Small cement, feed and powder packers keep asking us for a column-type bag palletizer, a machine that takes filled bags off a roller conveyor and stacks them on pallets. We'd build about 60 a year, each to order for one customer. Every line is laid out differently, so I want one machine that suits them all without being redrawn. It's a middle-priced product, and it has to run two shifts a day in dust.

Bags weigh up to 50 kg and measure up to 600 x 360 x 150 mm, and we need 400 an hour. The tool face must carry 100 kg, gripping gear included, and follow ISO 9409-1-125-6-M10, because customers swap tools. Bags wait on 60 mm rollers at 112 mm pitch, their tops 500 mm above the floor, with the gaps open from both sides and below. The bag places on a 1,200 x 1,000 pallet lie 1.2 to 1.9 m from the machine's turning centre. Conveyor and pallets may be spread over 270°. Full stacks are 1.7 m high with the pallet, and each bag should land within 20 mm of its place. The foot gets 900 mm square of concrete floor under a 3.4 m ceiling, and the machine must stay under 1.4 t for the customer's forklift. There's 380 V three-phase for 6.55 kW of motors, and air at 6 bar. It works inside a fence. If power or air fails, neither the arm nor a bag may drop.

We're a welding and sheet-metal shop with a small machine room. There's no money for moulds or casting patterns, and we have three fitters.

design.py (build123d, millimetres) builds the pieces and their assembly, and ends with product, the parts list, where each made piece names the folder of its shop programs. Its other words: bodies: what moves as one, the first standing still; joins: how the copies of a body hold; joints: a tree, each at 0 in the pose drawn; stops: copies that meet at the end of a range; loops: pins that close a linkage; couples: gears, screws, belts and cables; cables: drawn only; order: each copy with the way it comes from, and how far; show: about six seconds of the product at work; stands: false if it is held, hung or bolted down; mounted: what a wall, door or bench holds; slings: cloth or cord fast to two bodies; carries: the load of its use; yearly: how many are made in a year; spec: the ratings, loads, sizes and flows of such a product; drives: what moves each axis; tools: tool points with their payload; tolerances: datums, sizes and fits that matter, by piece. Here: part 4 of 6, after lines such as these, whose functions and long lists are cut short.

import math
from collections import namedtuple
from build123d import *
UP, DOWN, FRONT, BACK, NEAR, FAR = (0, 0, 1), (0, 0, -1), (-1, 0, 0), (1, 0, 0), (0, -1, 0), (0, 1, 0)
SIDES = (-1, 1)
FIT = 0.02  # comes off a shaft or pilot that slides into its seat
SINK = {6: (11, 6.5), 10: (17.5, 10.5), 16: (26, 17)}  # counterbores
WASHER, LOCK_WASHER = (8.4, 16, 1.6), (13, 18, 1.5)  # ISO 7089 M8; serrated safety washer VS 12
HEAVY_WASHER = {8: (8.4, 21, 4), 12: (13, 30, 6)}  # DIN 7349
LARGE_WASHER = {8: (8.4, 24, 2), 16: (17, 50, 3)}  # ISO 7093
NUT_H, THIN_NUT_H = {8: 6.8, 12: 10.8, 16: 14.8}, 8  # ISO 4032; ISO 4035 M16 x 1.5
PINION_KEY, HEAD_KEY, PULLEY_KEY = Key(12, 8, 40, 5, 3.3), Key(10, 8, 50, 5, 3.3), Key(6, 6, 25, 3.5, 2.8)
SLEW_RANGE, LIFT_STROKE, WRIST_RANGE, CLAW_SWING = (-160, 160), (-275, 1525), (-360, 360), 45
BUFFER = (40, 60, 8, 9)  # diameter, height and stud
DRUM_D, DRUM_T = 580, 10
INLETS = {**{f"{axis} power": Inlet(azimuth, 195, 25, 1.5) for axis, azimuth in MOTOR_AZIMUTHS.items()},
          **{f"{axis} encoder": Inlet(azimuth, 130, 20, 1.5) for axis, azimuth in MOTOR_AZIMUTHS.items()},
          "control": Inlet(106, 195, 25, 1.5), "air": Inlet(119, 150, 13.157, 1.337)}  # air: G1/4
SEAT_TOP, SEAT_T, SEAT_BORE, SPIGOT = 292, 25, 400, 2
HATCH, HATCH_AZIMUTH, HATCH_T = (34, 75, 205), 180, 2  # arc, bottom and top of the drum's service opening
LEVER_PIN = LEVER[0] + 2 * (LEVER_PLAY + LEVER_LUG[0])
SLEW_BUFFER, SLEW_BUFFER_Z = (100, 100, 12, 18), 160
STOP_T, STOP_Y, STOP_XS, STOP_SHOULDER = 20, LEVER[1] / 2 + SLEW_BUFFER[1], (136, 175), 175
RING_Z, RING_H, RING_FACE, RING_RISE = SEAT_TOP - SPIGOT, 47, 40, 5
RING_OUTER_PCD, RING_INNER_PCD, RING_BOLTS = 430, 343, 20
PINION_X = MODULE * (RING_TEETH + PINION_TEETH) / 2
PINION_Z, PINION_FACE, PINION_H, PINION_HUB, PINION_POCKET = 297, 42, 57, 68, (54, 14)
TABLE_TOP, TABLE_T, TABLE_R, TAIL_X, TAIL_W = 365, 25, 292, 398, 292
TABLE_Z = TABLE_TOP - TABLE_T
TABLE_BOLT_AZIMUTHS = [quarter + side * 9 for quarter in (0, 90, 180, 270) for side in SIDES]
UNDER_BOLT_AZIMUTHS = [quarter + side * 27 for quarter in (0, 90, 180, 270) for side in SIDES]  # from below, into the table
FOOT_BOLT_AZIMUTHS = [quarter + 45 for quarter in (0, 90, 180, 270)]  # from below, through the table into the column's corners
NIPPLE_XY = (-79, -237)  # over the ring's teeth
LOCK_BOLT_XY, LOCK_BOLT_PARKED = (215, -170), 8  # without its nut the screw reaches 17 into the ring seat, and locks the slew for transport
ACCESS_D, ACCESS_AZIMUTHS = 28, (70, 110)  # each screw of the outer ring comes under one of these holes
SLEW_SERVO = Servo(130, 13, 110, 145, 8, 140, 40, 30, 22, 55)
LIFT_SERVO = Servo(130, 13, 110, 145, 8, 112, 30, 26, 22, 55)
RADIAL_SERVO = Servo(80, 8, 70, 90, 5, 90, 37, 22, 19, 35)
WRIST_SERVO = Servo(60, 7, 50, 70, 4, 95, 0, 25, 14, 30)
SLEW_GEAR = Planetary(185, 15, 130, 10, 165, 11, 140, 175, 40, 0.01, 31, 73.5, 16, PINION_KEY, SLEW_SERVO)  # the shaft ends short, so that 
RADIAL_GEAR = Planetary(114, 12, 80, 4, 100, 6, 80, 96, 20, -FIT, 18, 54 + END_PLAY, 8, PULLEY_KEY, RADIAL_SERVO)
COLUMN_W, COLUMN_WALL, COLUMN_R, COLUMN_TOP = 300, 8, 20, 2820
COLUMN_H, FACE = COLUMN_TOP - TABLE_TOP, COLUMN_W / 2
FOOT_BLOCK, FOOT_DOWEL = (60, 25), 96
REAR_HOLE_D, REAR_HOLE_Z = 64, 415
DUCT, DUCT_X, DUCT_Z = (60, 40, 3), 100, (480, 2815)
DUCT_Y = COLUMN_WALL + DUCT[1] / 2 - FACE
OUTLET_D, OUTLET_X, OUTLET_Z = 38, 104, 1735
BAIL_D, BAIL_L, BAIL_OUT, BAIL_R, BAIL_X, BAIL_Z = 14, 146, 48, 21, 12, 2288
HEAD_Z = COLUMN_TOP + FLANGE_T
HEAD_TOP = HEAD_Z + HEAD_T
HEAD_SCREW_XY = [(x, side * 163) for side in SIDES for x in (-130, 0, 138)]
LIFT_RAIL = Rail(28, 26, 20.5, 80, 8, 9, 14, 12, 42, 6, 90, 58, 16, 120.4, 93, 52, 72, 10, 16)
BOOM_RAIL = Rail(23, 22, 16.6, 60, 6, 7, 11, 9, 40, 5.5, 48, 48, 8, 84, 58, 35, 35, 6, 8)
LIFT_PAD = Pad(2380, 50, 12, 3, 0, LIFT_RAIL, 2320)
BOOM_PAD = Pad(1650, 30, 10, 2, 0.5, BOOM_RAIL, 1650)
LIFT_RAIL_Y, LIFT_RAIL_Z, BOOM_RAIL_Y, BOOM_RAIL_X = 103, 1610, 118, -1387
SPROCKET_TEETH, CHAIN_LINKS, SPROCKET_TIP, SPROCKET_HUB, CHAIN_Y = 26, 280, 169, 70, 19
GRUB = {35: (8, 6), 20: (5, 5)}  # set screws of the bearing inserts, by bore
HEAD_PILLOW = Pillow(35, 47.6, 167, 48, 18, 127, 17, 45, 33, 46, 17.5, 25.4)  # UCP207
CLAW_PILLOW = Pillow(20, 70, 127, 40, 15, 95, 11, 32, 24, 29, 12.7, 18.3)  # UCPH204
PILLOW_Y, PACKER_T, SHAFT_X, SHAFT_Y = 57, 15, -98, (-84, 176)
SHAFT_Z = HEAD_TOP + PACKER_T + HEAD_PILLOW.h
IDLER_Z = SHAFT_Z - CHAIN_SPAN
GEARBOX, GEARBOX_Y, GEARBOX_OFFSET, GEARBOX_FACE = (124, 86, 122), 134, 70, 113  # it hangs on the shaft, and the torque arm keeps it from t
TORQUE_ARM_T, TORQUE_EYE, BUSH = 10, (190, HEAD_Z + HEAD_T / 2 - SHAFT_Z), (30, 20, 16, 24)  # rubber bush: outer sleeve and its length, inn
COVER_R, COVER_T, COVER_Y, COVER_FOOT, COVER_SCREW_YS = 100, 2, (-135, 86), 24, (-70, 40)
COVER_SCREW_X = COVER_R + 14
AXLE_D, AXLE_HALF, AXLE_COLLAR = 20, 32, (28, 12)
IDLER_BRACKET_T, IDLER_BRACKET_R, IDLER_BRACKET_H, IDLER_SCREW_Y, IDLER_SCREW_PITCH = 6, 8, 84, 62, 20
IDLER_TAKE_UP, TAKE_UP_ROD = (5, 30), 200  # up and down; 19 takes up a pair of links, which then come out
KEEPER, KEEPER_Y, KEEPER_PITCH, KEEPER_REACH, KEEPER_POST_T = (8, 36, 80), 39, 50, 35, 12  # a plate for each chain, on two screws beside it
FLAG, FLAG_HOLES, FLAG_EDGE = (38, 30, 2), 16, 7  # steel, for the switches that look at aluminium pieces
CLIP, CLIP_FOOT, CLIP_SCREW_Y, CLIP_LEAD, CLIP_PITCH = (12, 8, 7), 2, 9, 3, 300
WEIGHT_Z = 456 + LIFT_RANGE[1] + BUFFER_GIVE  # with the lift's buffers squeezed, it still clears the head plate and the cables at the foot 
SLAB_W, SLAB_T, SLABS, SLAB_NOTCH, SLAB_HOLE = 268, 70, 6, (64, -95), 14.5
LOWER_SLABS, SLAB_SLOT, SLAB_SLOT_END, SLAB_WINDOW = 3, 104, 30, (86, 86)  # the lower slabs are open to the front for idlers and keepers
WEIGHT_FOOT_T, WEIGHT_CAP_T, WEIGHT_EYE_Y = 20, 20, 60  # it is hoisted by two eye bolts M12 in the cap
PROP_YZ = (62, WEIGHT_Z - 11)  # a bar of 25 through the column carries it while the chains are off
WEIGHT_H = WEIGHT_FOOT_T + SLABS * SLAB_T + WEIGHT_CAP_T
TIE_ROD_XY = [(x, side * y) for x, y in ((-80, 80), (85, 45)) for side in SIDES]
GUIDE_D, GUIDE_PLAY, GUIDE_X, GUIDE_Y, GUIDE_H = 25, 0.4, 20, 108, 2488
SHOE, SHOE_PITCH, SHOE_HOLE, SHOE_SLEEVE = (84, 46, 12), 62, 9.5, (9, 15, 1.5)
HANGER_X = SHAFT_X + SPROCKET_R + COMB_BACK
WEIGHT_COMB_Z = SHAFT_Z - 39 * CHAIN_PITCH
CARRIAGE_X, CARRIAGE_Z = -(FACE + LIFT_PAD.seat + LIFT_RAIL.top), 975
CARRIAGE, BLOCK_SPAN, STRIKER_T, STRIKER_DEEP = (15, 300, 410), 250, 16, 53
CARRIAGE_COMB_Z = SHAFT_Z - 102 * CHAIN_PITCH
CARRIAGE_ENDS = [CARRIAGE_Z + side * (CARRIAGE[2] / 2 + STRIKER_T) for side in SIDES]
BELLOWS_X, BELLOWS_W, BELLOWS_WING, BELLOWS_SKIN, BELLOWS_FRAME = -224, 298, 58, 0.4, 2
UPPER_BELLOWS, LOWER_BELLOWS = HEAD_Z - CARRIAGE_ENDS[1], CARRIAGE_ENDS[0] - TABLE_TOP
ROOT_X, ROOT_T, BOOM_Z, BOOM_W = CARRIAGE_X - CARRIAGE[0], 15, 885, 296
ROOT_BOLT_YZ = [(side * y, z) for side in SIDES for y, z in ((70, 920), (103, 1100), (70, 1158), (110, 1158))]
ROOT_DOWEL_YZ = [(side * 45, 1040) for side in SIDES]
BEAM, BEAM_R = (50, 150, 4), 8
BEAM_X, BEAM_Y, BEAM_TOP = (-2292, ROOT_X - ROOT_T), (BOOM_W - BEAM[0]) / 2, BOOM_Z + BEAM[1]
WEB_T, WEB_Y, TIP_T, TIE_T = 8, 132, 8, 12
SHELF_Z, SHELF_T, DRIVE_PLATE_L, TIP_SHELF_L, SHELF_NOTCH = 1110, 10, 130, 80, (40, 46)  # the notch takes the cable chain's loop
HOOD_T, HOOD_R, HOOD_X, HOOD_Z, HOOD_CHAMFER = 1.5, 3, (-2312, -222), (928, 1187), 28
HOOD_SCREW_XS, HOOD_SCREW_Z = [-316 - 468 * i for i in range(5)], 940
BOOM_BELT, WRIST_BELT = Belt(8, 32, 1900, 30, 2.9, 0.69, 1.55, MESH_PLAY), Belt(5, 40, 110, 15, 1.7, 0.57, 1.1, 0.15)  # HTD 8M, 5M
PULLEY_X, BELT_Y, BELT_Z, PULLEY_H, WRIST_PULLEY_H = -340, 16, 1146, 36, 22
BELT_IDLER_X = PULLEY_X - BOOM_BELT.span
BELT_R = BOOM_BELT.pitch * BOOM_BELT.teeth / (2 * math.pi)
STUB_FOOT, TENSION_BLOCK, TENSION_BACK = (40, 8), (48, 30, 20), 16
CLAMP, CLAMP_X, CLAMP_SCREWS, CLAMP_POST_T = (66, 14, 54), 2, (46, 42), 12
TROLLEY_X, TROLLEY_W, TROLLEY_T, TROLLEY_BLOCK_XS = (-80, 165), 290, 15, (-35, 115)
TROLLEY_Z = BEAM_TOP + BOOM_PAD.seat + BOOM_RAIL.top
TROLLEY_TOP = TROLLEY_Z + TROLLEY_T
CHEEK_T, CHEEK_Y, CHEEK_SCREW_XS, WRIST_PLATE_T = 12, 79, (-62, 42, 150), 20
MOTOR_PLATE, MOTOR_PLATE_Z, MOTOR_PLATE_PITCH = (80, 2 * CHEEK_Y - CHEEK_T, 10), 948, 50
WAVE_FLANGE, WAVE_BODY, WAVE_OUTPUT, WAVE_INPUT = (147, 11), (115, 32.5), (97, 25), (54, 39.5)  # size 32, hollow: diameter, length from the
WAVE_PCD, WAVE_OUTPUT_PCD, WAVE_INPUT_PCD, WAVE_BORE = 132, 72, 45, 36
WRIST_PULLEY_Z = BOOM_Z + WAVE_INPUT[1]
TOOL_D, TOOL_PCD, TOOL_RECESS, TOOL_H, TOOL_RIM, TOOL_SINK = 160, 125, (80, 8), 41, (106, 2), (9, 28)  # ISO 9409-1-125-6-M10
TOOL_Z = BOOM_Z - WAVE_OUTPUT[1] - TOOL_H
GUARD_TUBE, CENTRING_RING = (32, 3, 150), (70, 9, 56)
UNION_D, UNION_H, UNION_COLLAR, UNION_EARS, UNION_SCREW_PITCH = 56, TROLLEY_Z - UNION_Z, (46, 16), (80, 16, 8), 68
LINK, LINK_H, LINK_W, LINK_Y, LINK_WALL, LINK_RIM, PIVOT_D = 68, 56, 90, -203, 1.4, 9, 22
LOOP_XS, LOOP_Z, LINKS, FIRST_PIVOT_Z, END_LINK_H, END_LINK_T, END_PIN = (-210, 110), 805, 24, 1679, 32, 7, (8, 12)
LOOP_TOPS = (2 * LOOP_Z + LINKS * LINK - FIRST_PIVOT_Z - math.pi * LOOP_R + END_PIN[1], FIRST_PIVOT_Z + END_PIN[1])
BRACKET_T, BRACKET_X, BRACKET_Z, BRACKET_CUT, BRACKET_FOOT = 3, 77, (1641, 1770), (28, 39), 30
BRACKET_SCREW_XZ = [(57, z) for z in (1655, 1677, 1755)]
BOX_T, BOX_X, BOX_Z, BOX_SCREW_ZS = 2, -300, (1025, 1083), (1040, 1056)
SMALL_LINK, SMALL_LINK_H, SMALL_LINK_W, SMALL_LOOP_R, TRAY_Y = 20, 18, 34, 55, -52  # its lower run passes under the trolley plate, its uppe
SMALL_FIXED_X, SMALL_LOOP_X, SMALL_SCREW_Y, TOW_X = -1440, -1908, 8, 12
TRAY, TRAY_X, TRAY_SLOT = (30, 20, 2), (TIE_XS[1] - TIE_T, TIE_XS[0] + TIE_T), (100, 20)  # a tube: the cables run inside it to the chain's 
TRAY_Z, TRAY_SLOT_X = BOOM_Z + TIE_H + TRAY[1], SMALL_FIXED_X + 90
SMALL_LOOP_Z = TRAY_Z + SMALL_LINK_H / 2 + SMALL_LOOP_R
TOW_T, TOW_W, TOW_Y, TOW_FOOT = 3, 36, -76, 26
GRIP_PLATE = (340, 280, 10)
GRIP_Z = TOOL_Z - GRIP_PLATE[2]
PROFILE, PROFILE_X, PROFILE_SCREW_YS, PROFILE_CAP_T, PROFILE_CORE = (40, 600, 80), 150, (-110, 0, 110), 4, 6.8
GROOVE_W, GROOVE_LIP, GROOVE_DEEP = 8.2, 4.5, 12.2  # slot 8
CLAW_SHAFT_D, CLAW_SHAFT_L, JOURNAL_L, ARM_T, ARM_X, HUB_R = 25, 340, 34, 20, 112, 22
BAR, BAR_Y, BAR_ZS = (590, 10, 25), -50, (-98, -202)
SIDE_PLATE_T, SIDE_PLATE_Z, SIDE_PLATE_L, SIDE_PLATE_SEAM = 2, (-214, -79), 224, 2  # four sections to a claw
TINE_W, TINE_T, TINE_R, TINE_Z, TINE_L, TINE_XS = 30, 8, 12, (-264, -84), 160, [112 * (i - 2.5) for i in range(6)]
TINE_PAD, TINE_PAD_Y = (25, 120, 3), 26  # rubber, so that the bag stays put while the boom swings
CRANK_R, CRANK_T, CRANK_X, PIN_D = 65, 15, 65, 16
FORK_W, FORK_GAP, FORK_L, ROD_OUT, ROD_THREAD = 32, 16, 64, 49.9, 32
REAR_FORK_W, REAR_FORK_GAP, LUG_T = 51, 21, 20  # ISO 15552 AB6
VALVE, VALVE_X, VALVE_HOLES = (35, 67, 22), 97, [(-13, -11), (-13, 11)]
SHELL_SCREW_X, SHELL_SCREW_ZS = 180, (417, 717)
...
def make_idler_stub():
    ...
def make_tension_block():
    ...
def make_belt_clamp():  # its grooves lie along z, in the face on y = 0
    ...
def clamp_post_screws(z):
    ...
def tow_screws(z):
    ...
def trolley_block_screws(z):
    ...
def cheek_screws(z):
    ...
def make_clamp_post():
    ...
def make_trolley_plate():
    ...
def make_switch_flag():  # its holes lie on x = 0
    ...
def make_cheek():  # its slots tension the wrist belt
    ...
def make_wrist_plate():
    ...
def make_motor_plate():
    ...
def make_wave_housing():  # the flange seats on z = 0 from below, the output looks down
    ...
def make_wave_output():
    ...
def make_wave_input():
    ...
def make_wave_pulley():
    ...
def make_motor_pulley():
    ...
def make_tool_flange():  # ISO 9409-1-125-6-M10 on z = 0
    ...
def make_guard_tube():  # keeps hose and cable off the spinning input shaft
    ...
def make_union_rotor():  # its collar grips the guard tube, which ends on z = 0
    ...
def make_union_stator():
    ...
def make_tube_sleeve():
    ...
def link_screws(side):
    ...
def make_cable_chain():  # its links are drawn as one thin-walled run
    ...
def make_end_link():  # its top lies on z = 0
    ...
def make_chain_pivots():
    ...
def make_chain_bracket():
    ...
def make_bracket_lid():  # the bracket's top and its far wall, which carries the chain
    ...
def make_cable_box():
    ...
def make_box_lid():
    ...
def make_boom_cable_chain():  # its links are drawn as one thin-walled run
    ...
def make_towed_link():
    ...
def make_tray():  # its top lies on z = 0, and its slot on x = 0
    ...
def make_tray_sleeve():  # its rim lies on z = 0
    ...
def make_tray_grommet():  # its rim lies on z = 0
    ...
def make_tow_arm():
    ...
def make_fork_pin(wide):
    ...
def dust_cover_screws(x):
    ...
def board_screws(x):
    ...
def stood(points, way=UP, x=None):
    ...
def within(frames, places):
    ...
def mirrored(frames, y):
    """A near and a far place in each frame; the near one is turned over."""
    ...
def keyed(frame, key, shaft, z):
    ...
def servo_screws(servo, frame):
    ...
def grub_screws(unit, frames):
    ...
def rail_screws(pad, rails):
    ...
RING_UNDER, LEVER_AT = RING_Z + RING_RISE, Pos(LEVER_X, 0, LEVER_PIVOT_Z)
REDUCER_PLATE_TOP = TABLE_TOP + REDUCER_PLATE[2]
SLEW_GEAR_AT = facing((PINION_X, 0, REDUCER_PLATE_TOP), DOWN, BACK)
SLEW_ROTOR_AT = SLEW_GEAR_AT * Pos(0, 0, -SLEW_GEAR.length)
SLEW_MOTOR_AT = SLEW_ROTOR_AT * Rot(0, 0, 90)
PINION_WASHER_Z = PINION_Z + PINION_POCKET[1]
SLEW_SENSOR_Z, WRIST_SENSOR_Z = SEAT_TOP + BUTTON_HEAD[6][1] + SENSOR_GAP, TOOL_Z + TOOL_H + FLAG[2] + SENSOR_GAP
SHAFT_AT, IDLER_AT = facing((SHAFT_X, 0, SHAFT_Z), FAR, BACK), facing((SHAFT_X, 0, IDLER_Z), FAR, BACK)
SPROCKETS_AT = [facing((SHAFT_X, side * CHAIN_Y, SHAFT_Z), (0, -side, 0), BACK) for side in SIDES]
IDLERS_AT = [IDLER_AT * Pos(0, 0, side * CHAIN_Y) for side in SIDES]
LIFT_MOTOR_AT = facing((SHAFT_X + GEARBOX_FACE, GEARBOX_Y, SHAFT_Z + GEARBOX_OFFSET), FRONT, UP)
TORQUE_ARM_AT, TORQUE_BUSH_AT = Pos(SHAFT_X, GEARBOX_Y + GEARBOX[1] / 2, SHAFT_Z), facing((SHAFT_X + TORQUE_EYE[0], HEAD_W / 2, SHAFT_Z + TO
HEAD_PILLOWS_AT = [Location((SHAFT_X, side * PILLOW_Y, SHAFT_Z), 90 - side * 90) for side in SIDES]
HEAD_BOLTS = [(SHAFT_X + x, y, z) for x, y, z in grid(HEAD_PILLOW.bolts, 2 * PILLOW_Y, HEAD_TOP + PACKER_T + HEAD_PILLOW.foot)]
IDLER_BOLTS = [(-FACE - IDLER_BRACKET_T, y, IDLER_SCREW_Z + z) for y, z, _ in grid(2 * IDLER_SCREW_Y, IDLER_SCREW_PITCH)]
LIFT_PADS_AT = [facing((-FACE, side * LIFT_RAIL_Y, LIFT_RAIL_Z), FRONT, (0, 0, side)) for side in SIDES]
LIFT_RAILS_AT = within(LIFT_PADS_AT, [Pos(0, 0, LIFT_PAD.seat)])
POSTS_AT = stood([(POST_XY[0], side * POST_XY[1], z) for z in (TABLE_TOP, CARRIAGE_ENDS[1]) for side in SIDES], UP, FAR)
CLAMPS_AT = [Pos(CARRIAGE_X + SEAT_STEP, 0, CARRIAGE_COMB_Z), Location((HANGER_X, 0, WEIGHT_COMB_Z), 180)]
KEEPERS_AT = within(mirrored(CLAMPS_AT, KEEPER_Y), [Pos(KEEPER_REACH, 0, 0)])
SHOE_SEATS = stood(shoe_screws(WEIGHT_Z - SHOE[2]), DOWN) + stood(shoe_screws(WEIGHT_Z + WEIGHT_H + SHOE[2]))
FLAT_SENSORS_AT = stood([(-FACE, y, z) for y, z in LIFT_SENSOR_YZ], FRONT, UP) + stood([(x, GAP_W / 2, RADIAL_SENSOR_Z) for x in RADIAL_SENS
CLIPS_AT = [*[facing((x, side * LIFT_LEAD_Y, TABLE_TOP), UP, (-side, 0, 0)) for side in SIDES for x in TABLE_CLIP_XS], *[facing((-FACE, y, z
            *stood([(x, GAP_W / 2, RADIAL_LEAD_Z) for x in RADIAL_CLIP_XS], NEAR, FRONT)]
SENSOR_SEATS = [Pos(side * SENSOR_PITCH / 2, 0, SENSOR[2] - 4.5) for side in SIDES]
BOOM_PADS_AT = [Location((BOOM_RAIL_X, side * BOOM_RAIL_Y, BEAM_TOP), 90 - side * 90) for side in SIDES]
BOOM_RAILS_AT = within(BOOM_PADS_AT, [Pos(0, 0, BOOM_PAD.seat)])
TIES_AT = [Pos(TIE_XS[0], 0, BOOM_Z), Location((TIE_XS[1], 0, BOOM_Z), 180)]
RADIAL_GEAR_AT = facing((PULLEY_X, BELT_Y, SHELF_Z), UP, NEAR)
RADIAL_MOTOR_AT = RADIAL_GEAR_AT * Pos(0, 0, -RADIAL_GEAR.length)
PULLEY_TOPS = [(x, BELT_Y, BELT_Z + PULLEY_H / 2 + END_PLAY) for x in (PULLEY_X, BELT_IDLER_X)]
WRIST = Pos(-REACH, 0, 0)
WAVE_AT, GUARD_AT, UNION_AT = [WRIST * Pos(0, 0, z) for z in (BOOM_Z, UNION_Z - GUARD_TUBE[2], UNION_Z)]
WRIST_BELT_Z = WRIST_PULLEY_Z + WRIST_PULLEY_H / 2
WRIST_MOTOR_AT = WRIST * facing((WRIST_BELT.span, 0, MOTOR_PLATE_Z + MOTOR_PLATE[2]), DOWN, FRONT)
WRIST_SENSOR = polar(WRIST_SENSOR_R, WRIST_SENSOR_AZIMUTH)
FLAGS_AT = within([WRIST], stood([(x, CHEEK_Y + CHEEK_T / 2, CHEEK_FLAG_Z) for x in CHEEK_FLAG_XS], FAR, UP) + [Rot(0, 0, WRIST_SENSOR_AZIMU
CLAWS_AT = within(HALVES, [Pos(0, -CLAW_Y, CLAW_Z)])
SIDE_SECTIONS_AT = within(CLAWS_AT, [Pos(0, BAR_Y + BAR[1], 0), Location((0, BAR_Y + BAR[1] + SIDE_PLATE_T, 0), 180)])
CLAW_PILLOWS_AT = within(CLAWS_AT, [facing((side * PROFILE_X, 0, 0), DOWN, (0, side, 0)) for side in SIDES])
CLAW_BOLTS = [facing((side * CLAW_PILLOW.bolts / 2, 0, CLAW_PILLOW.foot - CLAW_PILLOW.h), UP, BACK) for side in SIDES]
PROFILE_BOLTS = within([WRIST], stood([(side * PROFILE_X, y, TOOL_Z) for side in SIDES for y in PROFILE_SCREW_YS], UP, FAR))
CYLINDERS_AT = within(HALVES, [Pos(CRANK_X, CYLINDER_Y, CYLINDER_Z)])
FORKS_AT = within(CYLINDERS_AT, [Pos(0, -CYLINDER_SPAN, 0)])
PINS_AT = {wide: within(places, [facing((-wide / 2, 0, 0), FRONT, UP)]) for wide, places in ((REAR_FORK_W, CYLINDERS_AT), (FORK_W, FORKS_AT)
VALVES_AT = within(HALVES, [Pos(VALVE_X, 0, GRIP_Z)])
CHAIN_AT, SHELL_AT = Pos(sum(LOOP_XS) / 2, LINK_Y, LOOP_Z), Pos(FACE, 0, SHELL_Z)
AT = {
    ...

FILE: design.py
    "Access plug": stood([polar(RING_OUTER_PCD / 2, azimuth, TABLE_TOP) for azimuth in ACCESS_AZIMUTHS]) + stood([(FACE, *PROP_YZ)], BACK),
    "Gland": [Pos(DUCT_X, DUCT_Y, HEAD_TOP)],
    "Grease nipple": [Pos(*NIPPLE_XY, TABLE_TOP)],
    "Barrel sensor": stood([(x, y, SLEW_SENSOR_Z) for x, y, _ in SLEW_SENSORS]) + [WRIST * Pos(*WRIST_SENSOR[:2], WRIST_SENSOR_Z)],
    "Sensor nut": stood([(x, y, TABLE_TOP) for x, y, _ in SLEW_SENSORS]) + [WRIST * Pos(*WRIST_SENSOR[:2], BOOM_Z + WRIST_PLATE_T)],
    "Slew reducer housing": [SLEW_GEAR_AT],
    "Slew reducer output": [SLEW_GEAR_AT],
    "Slew reducer input": [SLEW_GEAR_AT],
    "Slew motor stator": [SLEW_MOTOR_AT],
    "Slew motor rotor": [SLEW_ROTOR_AT],
    "Slew motor brake": [SLEW_MOTOR_AT],
    "Slew motor encoder": [SLEW_MOTOR_AT],
    "Pinion": [Pos(PINION_X, 0, PINION_Z)],
    "Pinion key": [keyed(SLEW_GEAR_AT, PINION_KEY, SLEW_GEAR.shaft, (SLEW_GEAR.shoulder + SLEW_GEAR.end) / 2)],
    "Large washer M16": stood([(PINION_X, 0, PINION_WASHER_Z)], DOWN),
    "Column": [Pos(0, 0, TABLE_TOP)],
    "Duct": [Pos(DUCT_X, DUCT_Y, DUCT_Z[0])],
    "Lift pad": LIFT_PADS_AT,
    "Bail": [Location((BAIL_X, side * FACE, BAIL_Z), 90 - side * 90) for side in SIDES],
    "Top flange": [Pos(0, 0, COLUMN_TOP)],
    "Lift rail": LIFT_RAILS_AT,
    "Lift block": stood([(-FACE - LIFT_PAD.seat, y, CARRIAGE_Z + z) for y, z, _ in grid(2 * LIFT_RAIL_Y, BLOCK_SPAN)], FRONT, UP),
    "Guide rod": stood([(GUIDE_X, side * GUIDE_Y, TABLE_TOP) for side in SIDES]),
    "Head plate": [Pos(0, 0, HEAD_Z)],
    "Packer": stood([(SHAFT_X, side * PILLOW_Y, HEAD_TOP) for side in SIDES], UP, BACK),
    "Head bearing housing": HEAD_PILLOWS_AT,
    "Head bearing ring": HEAD_PILLOWS_AT,
    "Heavy washer M12": stood(HEAD_BOLTS + reducer_plate_screws(REDUCER_PLATE_TOP)),
    "Head shaft": [SHAFT_AT],
    "Head key": [keyed(SHAFT_AT, HEAD_KEY, HEAD_PILLOW.bore, y) for y in (0, GEARBOX_Y)],
    "Sprocket": SPROCKETS_AT,
    "Lift gearbox housing": [Pos(SHAFT_X, GEARBOX_Y, SHAFT_Z)],
    "Torque arm": [TORQUE_ARM_AT],
    "Torque bush": [TORQUE_BUSH_AT],
    "Lift gearbox output": [SHAFT_AT * Pos(0, 0, GEARBOX_Y)],
    "Lift gearbox input": [LIFT_MOTOR_AT],
    "Lift motor stator": [LIFT_MOTOR_AT],
    "Lift motor rotor": [LIFT_MOTOR_AT],
    "Lift motor brake": [LIFT_MOTOR_AT],
    "Lift motor encoder": [LIFT_MOTOR_AT],
    "Head cover": [Pos(SHAFT_X, 0, SHAFT_Z)],
    "Cover front": [Pos(SHAFT_X, COVER_Y[0] + COVER_T, SHAFT_Z)],
    "Cover back": [Pos(SHAFT_X, COVER_Y[1], SHAFT_Z)],
    "Lift chain": [facing((SHAFT_X, side * CHAIN_Y, SHAFT_Z), (0, side, 0), DOWN) for side in SIDES],
    "Idler axle": [IDLER_AT],
    "Idler sprocket": IDLERS_AT,
    "Idler sprocket bearing": IDLERS_AT,
    "Idler bracket": [Location((SHAFT_X, side * AXLE_HALF, IDLER_Z), (90 - side * 90, 0, 0)) for side in SIDES],
    "Take-up rod": [Pos(SHAFT_X, 0, IDLER_Z + AXLE_COLLAR[0] / 2)],
    "Take-up nut": stood([(SHAFT_X, 0, TABLE_Z - n * NUT_H[8]) for n in range(2)], DOWN),
    "Lock washer M12": stood([(ROOT_X - ROOT_T, y, z) for y, z in ROOT_BOLT_YZ], FRONT),
    "Washer M8": stood(IDLER_BOLTS, FRONT),
    "Heavy washer M8": within(CLAW_PILLOWS_AT, CLAW_BOLTS),
    "Buffer post": POSTS_AT,
    "Flat sensor": FLAT_SENSORS_AT,
    "Cable clip": CLIPS_AT,
    "Weight foot": [Pos(0, 0, WEIGHT_Z)],
    "Lower slab": [Pos(0, 0, WEIGHT_Z + WEIGHT_FOOT_T + SLAB_T * i) for i in range(LOWER_SLABS)],
    "Weight slab": [Pos(0, 0, WEIGHT_Z + WEIGHT_FOOT_T + SLAB_T * i) for i in range(LOWER_SLABS, SLABS)],
    "Weight cap": [Pos(0, 0, WEIGHT_Z + WEIGHT_H - WEIGHT_CAP_T)],
    "Hanger": [Pos(HANGER_X, 0, WEIGHT_Z + WEIGHT_FOOT_T)],
    "Tie rod": stood([(x, y, WEIGHT_Z + WEIGHT_H + 14) for x, y in TIE_ROD_XY]),
    "Nut M12": stood([(x, y, WEIGHT_Z + WEIGHT_H) for x, y in TIE_ROD_XY]),
    "Shoe": [Pos(GUIDE_X, side * GUIDE_Y, WEIGHT_Z + z) for z in (-SHOE[2], WEIGHT_H) for side in SIDES],
    "Shoe sleeve": SHOE_SEATS,
    "Chain comb": within(CLAMPS_AT, [Pos(0, side * CHAIN_Y, 0) for side in SIDES]),
    "Keeper post": mirrored(CLAMPS_AT, KEEPER_Y),
    "Carriage keeper": KEEPERS_AT[:2],
    "Weight keeper": KEEPERS_AT[2:],
    "Carriage plate": [Pos(CARRIAGE_X, 0, CARRIAGE_Z)],
    "Striker": [Pos(ROOT_X, 0, z - side * STRIKER_T / 2) for side, z in zip(SIDES, CARRIAGE_ENDS)],
    "Lower bellows": [Pos(BELLOWS_X, 0, TABLE_TOP)],
    "Upper bellows": [Pos(BELLOWS_X, 0, CARRIAGE_ENDS[1])],
    "Dowel": stood([(ROOT_X - 11, y, z) for y, z in ROOT_DOWEL_YZ], BACK) + [Pos(side * FOOT_DOWEL, side * FOOT_DOWEL, TABLE_TOP - 12) for side in SIDES],
    "Tool pin": [WRIST * Pos(TOOL_PCD / 2, 0, GRIP_Z)],
    "Root plate": [Pos(ROOT_X, 0, BOOM_Z)],
    "Near beam": [Pos(BEAM_X[1], -BEAM_Y, BOOM_Z + BEAM[1] / 2)],
    "Far beam": [Pos(BEAM_X[1], BEAM_Y, BOOM_Z + BEAM[1] / 2)],
    "Boom pad": BOOM_PADS_AT,
    "Boom web": [Pos(BEAM_X[1], side * (WEB_Y + WEB_T / 2), BEAM_TOP) for side in SIDES],
    "Tip web": [Pos(BEAM_X[0], side * (WEB_Y + WEB_T / 2), BEAM_TOP) for side in SIDES],
    "Boom tie": TIES_AT,
    "Tip plate": [Pos(BEAM_X[0], 0, BOOM_Z)],
    "Drive plate": [Pos(PULLEY_X, BELT_Y, SHELF_Z)],
    "Tip shelf": [Pos(BELT_IDLER_X, BELT_Y, SHELF_Z)],
    "Hood": [Pos(HOOD_X[1], 0, BOOM_Z)],
    "Hood cap": [Pos(HOOD_X[0], 0, BOOM_Z)],
    "Boom rail": BOOM_RAILS_AT,
    "Boom block": [WRIST * Pos(x, side * BOOM_RAIL_Y, BEAM_TOP + BOOM_PAD.seat) for side in SIDES for x in TROLLEY_BLOCK_XS],
    "Radial reducer housing": [RADIAL_GEAR_AT],
    "Radial reducer output": [RADIAL_GEAR_AT],
    "Radial reducer input": [RADIAL_GEAR_AT],
    "Radial motor stator": [RADIAL_MOTOR_AT],
    "Radial motor rotor": [RADIAL_MOTOR_AT],
    "Radial motor brake": [RADIAL_MOTOR_AT],
    "Radial motor encoder": [RADIAL_MOTOR_AT],
    "Drive pulley": [RADIAL_GEAR_AT * Pos(0, 0, BELT_Z - SHELF_Z)],
    "Pulley key": [keyed(RADIAL_GEAR_AT, PULLEY_KEY, RADIAL_GEAR.shaft, (RADIAL_GEAR.shoulder + RADIAL_GEAR.end) / 2)],
    "Large washer M8": stood(PULLEY_TOPS),
    "Idler pulley": [Location((BELT_IDLER_X, BELT_Y, BELT_Z), 180 / BOOM_BELT.teeth)],
    "Idler pulley bearing": [Pos(BELT_IDLER_X, BELT_Y, BELT_Z)],
    "Idler stub": [Pos(BELT_IDLER_X, BELT_Y, SHELF_Z + SHELF_T)],
    "Tension block": [Pos(BELT_IDLER_X, BELT_Y, SHELF_Z)],
    "Jam nut": stood([(BELT_IDLER_X + TENSION_BACK - TENSION_BLOCK[0], BELT_Y, SHELF_Z - TENSION_BLOCK[2] / 2)], FRONT),
    "Boom belt": [Location((PULLEY_X, BELT_Y, BELT_Z), 180)],
    "Tray": [Pos(TRAY_SLOT_X, TRAY_Y, TRAY_Z)],
    "Tray sleeve": [facing((TRAY_X[1], TRAY_Y, TRAY_Z - TRAY[1] / 2), BACK, FAR)],
    "Tray grommet": [Pos(TRAY_SLOT_X, TRAY_Y, TRAY_Z)],
    "Boom cable chain": [Pos(SMALL_LOOP_X, TRAY_Y, SMALL_LOOP_Z)],
    "Towed link": [WRIST * Pos(TOW_X, TRAY_Y, SMALL_LOOP_Z + SMALL_LOOP_R)],
    "End link": [Pos(x, LINK_Y, top) for x, top in zip(LOOP_XS, LOOP_TOPS)],
    "Cable chain": [CHAIN_AT],
    "Cable chain pivots": [CHAIN_AT],
    "Chain bracket": [Pos(BRACKET_X, -FACE, BRACKET_Z[0])],
    "Bracket lid": [Pos(BRACKET_X, -FACE, BRACKET_Z[1])],
    "Cable box": [Pos(BOX_X, -FACE, BOX_Z[0])],
    "Box lid": [Pos(BOX_X, -FACE, BOX_Z[1])],
    "Trolley plate": [WRIST * Pos(0, 0, TROLLEY_Z)],
    "Cheek": [WRIST * Pos(0, side * CHEEK_Y, BOOM_Z + WRIST_PLATE_T) for side in SIDES],
    "Wrist plate": [WAVE_AT],
    "Motor plate": [WRIST * Pos(WRIST_BELT.span, 0, MOTOR_PLATE_Z)],
    "Clamp post": [WRIST * Pos(CLAMP_X, BELT_Y + BELT_R + BOOM_BELT.back, TROLLEY_TOP)],
    "Belt clamp": [WRIST * Pos(CLAMP_X, BELT_Y + BELT_R - BOOM_BELT.land, BELT_Z)],
    "Tow arm": [WRIST * Pos(TOW_X, TOW_Y, TROLLEY_TOP)],
    "Wrist reducer housing": [WAVE_AT],
    "Wrist reducer output": [WAVE_AT],
    "Wrist reducer input": [WAVE_AT],
    "Wave pulley": [WRIST * Pos(0, 0, WRIST_BELT_Z)],
    "Motor pulley": [WRIST * facing((WRIST_BELT.span, 0, WRIST_BELT_Z), DOWN, FRONT)],
    "Wrist belt": [WRIST * Pos(0, 0, WRIST_BELT_Z)],
    "Wrist motor stator": [WRIST_MOTOR_AT],
    "Wrist motor rotor": [WRIST_MOTOR_AT],
    "Wrist motor encoder": [WRIST_MOTOR_AT],
    "Tool flange": [WRIST * Pos(0, 0, TOOL_Z)],
    "Switch flag": FLAGS_AT,
    "Guard tube": [GUARD_AT],
    "Tube sleeve": [GUARD_AT * facing((0, 0, 0), DOWN)],
    "Rotary union rotor": [UNION_AT],
    "Rotary union stator": [UNION_AT],
    "Centring ring": [WRIST * Pos(0, 0, TOOL_Z)],
    "Gripper plate": [WRIST * Pos(0, 0, GRIP_Z)],
    "Cylinder lug": CYLINDERS_AT,
    "Profile": [WRIST * Pos(side * PROFILE_X, 0, GRIP_Z - PROFILE[2] / 2) for side in SIDES],
    "Profile cap": [WRIST * facing((x, y, GRIP_Z - PROFILE[2] / 2), (0, y, 0), UP) for x, y, _ in grid(2 * PROFILE_X, PROFILE[1])],
    "Slot nut": within(PROFILE_BOLTS, [Pos(0, 0, -GRIP_PLATE[2] - GROOVE_LIP)]) + within(within(CLAW_PILLOWS_AT, CLAW_BOLTS), [Pos(0, 0, -CLAW_PILLOW.foot - GROOVE_LIP)]),
    "Claw bearing housing": CLAW_PILLOWS_AT,
    "Claw bearing ring": CLAW_PILLOWS_AT,
    "Claw shaft": within(CLAWS_AT, [facing((0, 0, 0), BACK, UP)]),
    "Claw arm": within(CLAWS_AT, [Pos(side * ARM_X, 0, 0) for side in SIDES]),
    "Crank": within(CLAWS_AT, [Location((CRANK_X, 0, 0), (CLAW_SWING / 2, 0, 0))]),
    "Claw bar": within(CLAWS_AT, [Pos(0, BAR_Y, z) for z in BAR_ZS]),
    "Side plate": SIDE_SECTIONS_AT,
    "End plate": SIDE_SECTIONS_AT,

    "Tine": within(CLAWS_AT, [Pos(x, BAR_Y + BAR[1] + SIDE_PLATE_T, 0) for x in TINE_XS]),
    "Tine pad": within(CLAWS_AT, [Pos(x, BAR_Y + BAR[1] + SIDE_PLATE_T + TINE_PAD_Y + TINE_PAD[1] / 2, TINE_Z[0] + TINE_T) for x in TINE_XS]),
    "Cylinder body": CYLINDERS_AT,
    "Cylinder rod": CYLINDERS_AT,
    "Rod fork": FORKS_AT,
    "Rod nut": within(FORKS_AT, [facing((0, FORK_L, 0), FAR)]),
    "Rear pin": PINS_AT[REAR_FORK_W],
    "Fork pin": PINS_AT[FORK_W],
    "E-clip": [pin * Location((0, 0, -wide - 1.52), 180) for wide, pins in PINS_AT.items() for pin in pins],
    "Valve": VALVES_AT,
    "Enclosure": [SHELL_AT],
    "Roof": [SHELL_AT],
    "Pinion guard": [SHELL_AT],
    "Panel": [Pos(FACE + PANEL_GAP, 0, PANEL_Z[0])],
    "Panel spacer": stood([(FACE, y, z) for y, z in PANEL_SCREW_YZ], BACK),
    "Dust cover": [facing((PANEL_X, *BOARD_YZ), BACK, FAR)],
    "Interface board": [facing((PANEL_X + STANDOFF_H, *BOARD_YZ), BACK, FAR)],
    "Standoff": stood(board_screws(PANEL_X), BACK),
}

# Screws named "with thread lock" are bought precoated; all others but those of the covers get medium thread lock at assembly.
CAP, BUTTON, SET, HEX = "ISO4762", "ISO7380", "ISO4026", "ISO4017"
SCREWS = {  # standard, thread, length, places
    "Ring screw": (CAP, 16, 50, stood(bolt_circle(RING_OUTER_PCD, RING_BOLTS, RING_Z + RING_H - SINK[16][1]))),
    "Table screw": (CAP, 16, 90, stood(ring_bolts(TABLE_BOLT_AZIMUTHS, TABLE_TOP))),
    "Inner ring screw": (CAP, 16, 65, stood(ring_bolts(UNDER_BOLT_AZIMUTHS, RING_UNDER), DOWN)),
    "Column screw": (CAP, 16, 90, stood(ring_bolts(FOOT_BOLT_AZIMUTHS, RING_UNDER), DOWN)),
    "Slew buffer screw": (HEX, SLEW_BUFFER[2], 35, within(AT["Slew buffer"], [facing((0, 0, -STOP_T), DOWN)])),
    "Slew flag screw": (BUTTON, 6, 12, stood([(x, y, SEAT_TOP) for x, y, _ in SLEW_FLAGS])),
    "Hatch screw": (BUTTON, 5, 10, [facing(point, -Vector(way)) for point, way in hatch_screws(DRUM_D / 2 + HATCH_T)]),
    "Transport lock screw": (HEX, 16, 90, [Pos(*LOCK_BOLT_XY, TABLE_TOP + NUT_H[16] + LOCK_BOLT_PARKED)]),
    "Guide screw": (CAP, 12, 45, stood([(GUIDE_X, side * GUIDE_Y, TABLE_Z) for side in SIDES], DOWN)),
    "Reducer plate screw": (CAP, 12, 45, stood(reducer_plate_screws(REDUCER_PLATE_TOP + HEAVY_WASHER[12][2]))),
    "Slew reducer screw": (CAP, 10, 30, within([SLEW_GEAR_AT], stood(bolt_circle(SLEW_GEAR.circle, 4, -SLEW_GEAR.flange_t), DOWN))),
    "Slew motor screw": (CAP, 8, 25, servo_screws(SLEW_SERVO, SLEW_MOTOR_AT)),
    "Pinion screw with thread lock": (HEX, 16, 30, stood([(PINION_X, 0, PINION_WASHER_Z - LARGE_WASHER[16][2])], DOWN)),
    "Lift rail screw": (CAP, 8, 25, rail_screws(LIFT_PAD, LIFT_RAILS_AT)),
    "Near head plate screw": (CAP, 10, 45, stood([(x, y, COLUMN_TOP) for x, y in HEAD_SCREW_XY if y < 0], DOWN)),
    "Far head plate screw": (CAP, 10, 30, stood([(x, y, COLUMN_TOP) for x, y in HEAD_SCREW_XY if y > 0], DOWN)),
    "Head bearing screw": (CAP, 12, 55, within(stood(HEAD_BOLTS), [Pos(0, 0, HEAVY_WASHER[12][2])])),
    "Sprocket set screw": (SET, 8, 16, within(SPROCKETS_AT, [facing((FIT / 2 - HEAD_PILLOW.bore / 2 - 16, 0, CHAIN_Y - 7), FRONT)])),
    "Head bearing set screw": (SET, *GRUB[HEAD_PILLOW.bore], grub_screws(HEAD_PILLOW, HEAD_PILLOWS_AT)),
    "Claw bearing set screw": (SET, *GRUB[CLAW_PILLOW.bore], grub_screws(CLAW_PILLOW, CLAW_PILLOWS_AT)),
    "Gearbox screw": (CAP, 8, 25, within([TORQUE_ARM_AT], stood(gearbox_holes(TORQUE_ARM_T), FAR))),
    "Torque bush screw": (CAP, 10, 40, [TORQUE_BUSH_AT * Pos(0, 0, BUSH[3])]),
    "Lift motor screw": (CAP, 8, 25, servo_screws(LIFT_SERVO, LIFT_MOTOR_AT)),
    "Cover screw": (BUTTON, 5, 10, stood([(SHAFT_X + side * COVER_SCREW_X, y, HEAD_TOP + COVER_T) for side in SIDES for y in COVER_SCREW_YS])),
    "Idler axle screw with thread lock": (CAP, 10, 20, [facing((SHAFT_X, side * (AXLE_HALF + IDLER_BRACKET_T), IDLER_Z), (0, side, 0)) for side in SIDES]),
    "Idler bracket screw with thread lock": (BUTTON, 8, 16, within(stood(IDLER_BOLTS, FRONT), [Pos(0, 0, WASHER[2])])),
    "Lift sensor screw": (CAP, 4, 10, within(FLAT_SENSORS_AT[:2], SENSOR_SEATS)),
    "Radial sensor screw": (CAP, 4, 10, within(FLAT_SENSORS_AT[2:], SENSOR_SEATS)),
    "Clip screw with thread lock": (BUTTON, 4, 8, within(CLIPS_AT, [Pos(0, CLIP_SCREW_Y, CLIP_FOOT)])),
    "Shoe screw": (CAP, 6, 20, within(SHOE_SEATS, [Pos(0, 0, SHOE_SLEEVE[2])])),
    "Carriage keeper screw": (CAP, 6, 50, stood(keeper_screws(ROOT_X + SINK[6][1], CARRIAGE_COMB_Z), FRONT)),
    "Weight keeper screw": (CAP, 6, 55, stood(keeper_screws(HANGER_X - KEEPER_REACH - KEEPER[0], WEIGHT_COMB_Z), FRONT)),
    "Lift block screw with thread lock": (CAP, 10, 20, within([Pos(0, 0, CARRIAGE_Z)], stood(block_screws(ROOT_X + SINK[10][1]), FRONT))),
    "Root screw": (CAP, 12, 30, within(AT["Lock washer M12"], [Pos(0, 0, LOCK_WASHER[2])])),
    "Boom rail screw": (CAP, 6, 20, rail_screws(BOOM_PAD, BOOM_RAILS_AT)),
    "Radial reducer screw": (CAP, 6, 20, within([RADIAL_GEAR_AT], stood(bolt_circle(RADIAL_GEAR.circle, 4, SHELF_T)))),
    "Radial motor screw": (CAP, 5, 16, servo_screws(RADIAL_SERVO, RADIAL_MOTOR_AT)),
    "Pulley screw with thread lock": (CAP, 8, 12, within(stood(PULLEY_TOPS), [Pos(0, 0, LARGE_WASHER[8][2])])),
    "Stub screw": (CAP, 12, 45, stood([(BELT_IDLER_X, BELT_Y, SHELF_Z - TENSION_BLOCK[2])], DOWN)),
    "Tension screw": (CAP, 8, 40, stood([(BEAM_X[0] - TIP_T, BELT_Y, SHELF_Z - TENSION_BLOCK[2] / 2)], FRONT)),
    "Tray link screw": (CAP, 4, 25, stood([(SMALL_FIXED_X - 12, TRAY_Y + side * SMALL_SCREW_Y, TRAY_Z - TRAY[1]) for side in SIDES], DOWN)),
    "Hood screw": (BUTTON, 4, 6, [facing((x, side * (BOOM_W / 2 + HOOD_T), HOOD_SCREW_Z), (0, side, 0)) for side in SIDES for x in HOOD_SCREW_XS]),
    "Bracket screw with thread lock": (CAP, 6, 10, stood([(x, -FACE - BRACKET_T, z) for x, z in BRACKET_SCREW_XZ], NEAR)),
    "Box screw with thread lock": (BUTTON, 5, 10, stood([(CARRIAGE_X - CARRIAGE[0] / 2, -FACE - BOX_T, z) for z in BOX_SCREW_ZS], NEAR)),
    "Bracket link screw": (BUTTON, 6, 10, within(stood(link_screws(1), BACK), [Pos(0, 0, BRACKET_T)])),
    "Box link screw": (BUTTON, 6, 8, within(stood(link_screws(-1), BACK), [Pos(0, 0, BOX_T)])),
    "Boom block screw": (CAP, 6, 16, within([WRIST], stood(trolley_block_screws(TROLLEY_TOP - SINK[6][1])))),
    "Upper cheek screw": (CAP, 6, 20, within([WRIST], stood(cheek_screws(TROLLEY_TOP - SINK[6][1])))),
    "Lower cheek screw": (CAP, 6, 35, within([WRIST], stood(cheek_screws(BOOM_Z), DOWN))),
    "Motor plate screw": (CAP, 5, 25, [WRIST * facing((WRIST_BELT.span + x, y, MOTOR_PLATE_Z + MOTOR_PLATE[2] / 2), (0, y, 0)) for x, y, _ in grid(MOTOR_PLATE_PITCH, 2 * CHEEK_Y + CHEEK_T)]),
    "Wrist motor screw": (CAP, 4, 16, servo_screws(WRIST_SERVO, WRIST_MOTOR_AT)),
    "Pulley set screw": (SET, 5, 20, [WRIST * facing((WRIST_BELT.span + WRIST_SERVO.shaft / 2 - FIT / 2 + 20, 0, WRIST_BELT_Z), BACK)]),
    "Wrist reducer screw": (CAP, 5, 20, within([WAVE_AT], stood(bolt_circle(WAVE_PCD, 12, -WAVE_FLANGE[1]), DOWN))),
    "Wave pulley screw": (CAP, 4, 25, within([WRIST], stood(bolt_circle(WAVE_INPUT_PCD, 6, WRIST_PULLEY_Z + WRIST_PULLEY_H - 1)))),
    "Tool flange screw": (CAP, 5, 20, within([WRIST], stood(bolt_circle(WAVE_OUTPUT_PCD, 12, TOOL_Z + TOOL_SINK[1]), DOWN))),
    "Clamp post screw": (CAP, 6, 30, within([WRIST], stood(clamp_post_screws(TROLLEY_Z), DOWN))),
    "Belt clamp screw": (CAP, 5, 25, within([WRIST], stood([(CLAMP_X + x, BELT_Y + BELT_R + BOOM_BELT.back + CLAMP_POST_T, BELT_Z + z) for x, z, _ in grid(*CLAMP_SCREWS)], FAR))),
    "Tow arm screw with thread lock": (BUTTON, 5, 12, within([WRIST], stood(tow_screws(TROLLEY_TOP + TOW_T)))),
    "Tow link screw": (BUTTON, 4, 10, within([WRIST], stood([(x, TOW_Y - TOW_T, z) for x, _, z in tow_screws(SMALL_LOOP_Z + SMALL_LOOP_R)], NEAR))),
    "Union screw": (CAP, 4, 25, within([WRIST], stood([(x, 0, TROLLEY_TOP) for x in about(UNION_SCREW_PITCH)]))),
    "Union set screw": (SET, 5, 8, [UNION_AT * facing((-GUARD_TUBE[0] / 2 - 8, 0, -UNION_COLLAR[1] / 2), FRONT)]),
    "Flag screw": (BUTTON, 4, 10, within(FLAGS_AT, [Pos(0, y, FLAG[2]) for y in about(FLAG_HOLES)])),
    "Gripper screw": (CAP, 10, 30, within([WRIST], stood(bolt_circle(TOOL_PCD, 6, GRIP_Z, 30), DOWN))),
    "Profile screw": (CAP, 8, 20, PROFILE_BOLTS),
    "Claw bearing screw": (CAP, 8, 30, within(within(CLAW_PILLOWS_AT, CLAW_BOLTS), [Pos(0, 0, HEAVY_WASHER[8][2])])),
    "Tine screw": (BUTTON, 8, 20, within(CLAWS_AT, stood([(x, BAR_Y, z) for x in TINE_XS for z in BAR_ZS], NEAR))),
    "Valve screw": (CAP, 4, 30, within(VALVES_AT, stood([(x, y, -VALVE[2]) for x, y in VALVE_HOLES], DOWN))),
    "Enclosure screw": (BUTTON, 4, 6, [facing((SHELL_SCREW_X, side * FACE, z), (0, side, 0)) for side in SIDES for z in SHELL_SCREW_ZS]),
    "Panel screw": (CAP, 6, 16, stood([(PANEL_X, y, z) for y, z in PANEL_SCREW_YZ], BACK)),
    "Dust cover screw": (CAP, 4, 8, stood(dust_cover_screws(PANEL_X + EAR_T), BACK)),
    "Board screw": (CAP, 3, 6, stood(board_screws(PANEL_X + STANDOFF_H + BOARD[2]), BACK)),
}
AT.update({name: screw[3] for name, screw in SCREWS.items()})


def copies(name, piece):
    return [place * piece for place in AT[name]]


def screws(name):
    standard, d, length, _ = SCREWS[name]
    return copies(name, {CAP: make_cap_screw, BUTTON: make_button_screw, SET: make_set_screw, HEX: make_hex_screw}[standard](d, length))


if __name__ == "__main__":
    assembly = Compound(children=[
        *copies("Base plate", make_base_plate()),  # Base plate
        *copies("Drum", make_drum()),  # Drum
        *copies("Ring seat", make_ring_seat()),  # Ring seat
        *copies("Gusset", make_gusset()),  # Gusset
        *copies("Stop block", make_stop_block()),  # Stop block
        *copies("Slew buffer", make_slew_buffer()),  # Slew buffer
        *copies("Stop lever", make_stop_lever()),  # Stop lever
        *copies("Lever lug", make_lever_lug()),  # Lever lug
        *copies("Lever pin", make_fork_pin(LEVER_PIN)),  # Lever pin
        *copies("Buffer", make_buffer(*BUFFER)),  # Buffer
        *copies("Hatch", make_hatch()),  # Hatch
        *copies("Earth stud", make_earth_stud()),  # Earth stud
        *copies("Power socket", make_socket(INLETS["slew power"].thread, 6)),  # Power socket
        *copies("Encoder socket", make_socket(INLETS["slew encoder"].thread, 8)),  # Encoder socket
        *copies("Control socket", make_socket(INLETS["control"].thread, 16)),  # Control socket
        *copies("Air unit", make_air_unit()),  # Air unit
        *copies("Slewing ring outer", make_slewing_ring_outer()),  # Slewing ring outer
        *copies("Slewing ring inner", make_slewing_ring_inner()),  # Slewing ring inner
        *copies("Stop dog", make_stop_dog()),  # Stop dog
        *copies("Nut M16", make_nut(16, NUT_H[16])),  # Nut M16
        *copies("Table", make_table()),  # Table
        *copies("Rim", make_rim()),  # Rim
        *copies("Cable sleeve", make_cable_sleeve()),  # Cable sleeve
        *copies("Lock boss", make_lock_boss()),  # Lock boss
        *copies("Reducer plate", make_reducer_plate()),  # Reducer plate
        *copies("Cable clamp", make_cable_clamp()),  # Cable clamp
        *copies("Large grommet", make_grommet(REAR_HOLE_D)),  # Large grommet
        *copies("Small grommet", make_grommet(OUTLET_D)),  # Small grommet
        *copies("Access plug", make_access_plug()),  # Access plug
        *copies("Gland", make_gland()),  # Gland
        *copies("Grease nipple", make_grease_nipple()),  # Grease nipple
        *copies("Barrel sensor", make_barrel_sensor()),  # Barrel sensor
        *copies("Sensor nut", make_sensor_nut()),  # Sensor nut
        *copies("Slew reducer housing", make_planetary_housing(SLEW_GEAR)),  # Slew reducer housing
        *copies("Slew reducer output", make_planetary_output(SLEW_GEAR)),  # Slew reducer output
        *copies("Slew reducer input", make_planetary_input(SLEW_GEAR)),  # Slew reducer input
        *copies("Slew motor stator", make_servo_stator(SLEW_SERVO)),  # Slew motor stator
        *copies("Slew motor rotor", make_servo_rotor(SLEW_SERVO)),  # Slew motor rotor
        *copies("Slew motor brake", make_servo_brake(SLEW_SERVO)),  # Slew motor brake
        *copies("Slew motor encoder", make_servo_encoder(SLEW_SERVO)),  # Slew motor encoder
        *copies("Pinion", make_pinion()),  # Pinion
        *copies("Pinion key", key_shape(PINION_KEY)),  # Pinion key
        *copies("Large washer M16", make_ring(*LARGE_WASHER[16])),  # Large washer M16
        *copies("Column", make_column()),  # Column
        *copies("Foot block", make_foot_block()),  # Foot block
        *copies("Duct", make_duct()),  # Duct
        *copies("Lift pad", make_lift_pad()),  # Lift pad
        *copies("Bail", make_bail()),  # Bail
        *copies("Top flange", make_top_flange()),  # Top flange
        *copies("Lift rail", make_rail(LIFT_PAD)),  # Lift rail
        *copies("Lift block", make_rail_block(LIFT_RAIL)),  # Lift block
        *copies("Guide rod", make_guide_rod()),  # Guide rod
        *copies("Head plate", make_head_plate()),  # Head plate
        *copies("Packer", make_packer()),  # Packer
        *copies("Head bearing housing", make_pillow_housing(HEAD_PILLOW)),  # Head bearing housing
        *copies("Head bearing ring", make_pillow_ring(HEAD_PILLOW)),  # Head bearing ring
        *copies("Heavy washer M12", make_ring(*HEAVY_WASHER[12])),  # Heavy washer M12
        *copies("Head shaft", make_head_shaft()),  # Head shaft
        *copies("Head key", key_shape(HEAD_KEY)),  # Head key
        *copies("Sprocket", make_sprocket()),  # Sprocket
        *copies("Lift gearbox housing", make_gearbox_housing()),  # Lift gearbox housing
        *copies("Torque arm", make_torque_arm()),  # Torque arm
        *copies("Torque bush", make_torque_bush()),  # Torque bush
        *copies("Lift gearbox output", make_gearbox_output()),  # Lift gearbox output
        *copies("Lift gearbox input", make_gearbox_input()),  # Lift gearbox input
        *copies("Lift motor stator", make_servo_stator(LIFT_SERVO)),  # Lift motor stator
        *copies("Lift motor rotor", make_servo_rotor(LIFT_SERVO)),  # Lift motor rotor
        *copies("Lift motor brake", make_servo_brake(LIFT_SERVO)),  # Lift motor brake
        *copies("Lift motor encoder", make_servo_encoder(LIFT_SERVO)),  # Lift motor encoder
        *copies("Head cover", make_head_cover()),  # Head cover
        *copies("Cover front", make_cover_front()),  # Cover front
        *copies("Cover back", make_cover_back()),  # Cover back
        *copies("Lift chain", make_chain()),  # Lift chain
        *copies("Idler axle", make_idler_axle()),  # Idler axle
        *copies("Idler sprocket", make_idler_sprocket()),  # Idler sprocket
        *copies("Idler sprocket bearing", make_idler_sleeve(2 * (AXLE_HALF - CHAIN_Y))),  # Idler sprocket bearing
        *copies("Idler bracket", make_idler_bracket()),  # Idler bracket
        *copies("Take-up rod", make_threaded_rod(8, TAKE_UP_ROD)),  # Take-up rod
        *copies("Take-up nut", make_nut(8, NUT_H[8])),  # Take-up nut
        *copies("Lock washer M12", make_ring(*LOCK_WASHER)),  # Lock washer M12
        *copies("Washer M8", make_ring(*WASHER)),  # Washer M8
        *copies("Heavy washer M8", make_ring(*HEAVY_WASHER[8])),  # Heavy washer M8
        *copies("Buffer post", make_buffer_post()),  # Buffer post
        *copies("Flat sensor", make_flat_sensor()),  # Flat sensor
        *copies("Cable clip", make_cable_clip()),  # Cable clip
        *copies("Weight foot", make_weight_foot()),  # Weight foot
        *copies("Lower slab", make_lower_slab()),  # Lower slab
        *copies("Weight slab", make_weight_slab()),  # Weight slab
        *copies("Weight cap", make_weight_cap()),  # Weight cap
        *copies("Hanger", make_hanger()),  # Hanger
        *copies("Tie rod", make_threaded_rod(12, WEIGHT_H + 10)),  # Tie rod
        *copies("Nut M12", make_nut(12, NUT_H[12])),  # Nut M12
        *copies("Shoe", make_shoe()),  # Shoe
        *copies("Shoe sleeve", make_flanged_sleeve(6.4, SHOE_SLEEVE[0], SHOE[2], *SHOE_SLEEVE[1:])),  # Shoe sleeve
        *copies("Chain comb", make_chain_comb()),  # Chain comb
        *copies("Keeper post", make_keeper_post()),  # Keeper post
        *copies("Carriage keeper", make_carriage_keeper()),  # Carriage keeper
        *copies("Weight keeper", make_weight_keeper()),  # Weight keeper
        *copies("Carriage plate", make_carriage_plate()),  # Carriage plate
        *copies("Striker", make_striker()),  # Striker
        *copies("Lower bellows", make_bellows(LOWER_BELLOWS)),  # Lower bellows
        *copies("Upper bellows", make_bellows(UPPER_BELLOWS)),  # Upper bellows
        *copies("Dowel", make_dowel(10, 24)),  # Dowel
        *copies("Tool pin", make_dowel(10 - FIT, 24)),  # Tool pin
        *copies("Root plate", make_root_plate()),  # Root plate
        *copies("Near beam", make_near_beam()),  # Near beam
        *copies("Far beam", make_far_beam()),  # Far beam
        *copies("Boom pad", make_boom_pad()),  # Boom pad
        *copies("Boom web", make_boom_web()),  # Boom web
        *copies("Tip web", make_tip_web()),  # Tip web
        *copies("Boom tie", make_boom_tie()),  # Boom tie
        *copies("Tip plate", make_tip_plate()),  # Tip plate
        *copies("Drive plate", make_drive_plate()),  # Drive plate
        *copies("Tip shelf", make_tip_shelf()),  # Tip shelf
        *copies("Hood", make_hood()),  # Hood
        *copies("Hood cap", make_hood_cap()),  # Hood cap
        *copies("Boom rail", make_rail(BOOM_PAD)),  # Boom rail
        *copies("Boom block", make_rail_block(BOOM_RAIL)),  # Boom block
        *copies("Radial reducer housing", make_planetary_housing(RADIAL_GEAR)),  # Radial reducer housing
        *copies("Radial reducer output", make_planetary_output(RADIAL_GEAR)),  # Radial reducer output
        *copies("Radial reducer input", make_planetary_input(RADIAL_GEAR)),  # Radial reducer input
        *copies("Radial motor stator", make_servo_stator(RADIAL_SERVO)),  # Radial motor stator
        *copies("Radial motor rotor", make_servo_rotor(RADIAL_SERVO)),  # Radial motor rotor
        *copies("Radial motor brake", make_servo_brake(RADIAL_SERVO)),  # Radial motor brake
        *copies("Radial motor encoder", make_servo_encoder(RADIAL_SERVO)),  # Radial motor encoder
        *copies("Drive pulley", make_drive_pulley()),  # Drive pulley
        *copies("Pulley key", key_shape(PULLEY_KEY)),  # Pulley key
        *copies("Large washer M8", make_ring(*LARGE_WASHER[8])),  # Large washer M8
        *copies("Idler pulley", make_idler_pulley()),  # Idler pulley
        *copies("Idler pulley bearing", make_idler_sleeve(PULLEY_H)),  # Idler pulley bearing
        *copies("Idler stub", make_idler_stub()),  # Idler stub
        *copies("Tension block", make_tension_block()),  # Tension block
        *copies("Jam nut", make_nut(8, NUT_H[8])),  # Jam nut
        *copies("Boom belt", make_belt(BOOM_BELT)),  # Boom belt
        *copies("Tray", make_tray()),  # Tray
        *copies("Tray sleeve", make_tray_sleeve()),  # Tray sleeve
        *copies("Tray grommet", make_tray_grommet()),  # Tray grommet
        *copies("Boom cable chain", make_boom_cable_chain()),  # Boom cable chain
        *copies("Towed link", make_towed_link()),  # Towed link
        *copies("End link", make_end_link()),  # End link
        *copies("Cable chain", make_cable_chain()),  # Cable chain
        *copies("Cable chain pivots", make_chain_pivots()),  # Cable chain pivots
        *copies("Chain bracket", make_chain_bracket()),  # Chain bracket
        *copies("Bracket lid", make_bracket_lid()),  # Bracket lid
        *copies("Cable box", make_cable_box()),  # Cable box
        *copies("Box lid", make_box_lid()),  # Box lid
        *copies("Trolley plate", make_trolley_plate()),  # Trolley plate
        *copies("Cheek", make_cheek()),  # Cheek
        *copies("Wrist plate", make_wrist_plate()),  # Wrist plate
        *copies("Motor plate", make_motor_plate()),  # Motor plate
        *copies("Clamp post", make_clamp_post()),  # Clamp post
        *copies("Belt clamp", make_belt_clamp()),  # Belt clamp
        *copies("Tow arm", make_tow_arm()),  # Tow arm
        *copies("Wrist reducer housing", make_wave_housing()),  # Wrist reducer housing
        *copies("Wrist reducer output", make_wave_output()),  # Wrist reducer output
        *copies("Wrist reducer input", make_wave_input()),  # Wrist reducer input
        *copies("Wave pulley", make_wave_pulley()),  # Wave pulley
        *copies("Motor pulley", make_motor_pulley()),  # Motor pulley
        *copies("Wrist belt", make_belt(WRIST_BELT)),  # Wrist belt
        *copies("Wrist motor stator", make_servo_stator(WRIST_SERVO)),  # Wrist motor stator
        *copies("Wrist motor rotor", make_servo_rotor(WRIST_SERVO)),  # Wrist motor rotor
        *copies("Wrist motor encoder", make_servo_encoder(WRIST_SERVO)),  # Wrist motor encoder
        *copies("Tool flange", make_tool_flange()),  # Tool flange
        *copies("Switch flag", make_switch_flag()),  # Switch flag

        *copies("Guard tube", make_guard_tube()),  # Guard tube
        *copies("Tube sleeve", make_tube_sleeve()),  # Tube sleeve
        *copies("Rotary union rotor", make_union_rotor()),  # Rotary union rotor
        *copies("Rotary union stator", make_union_stator()),  # Rotary union stator
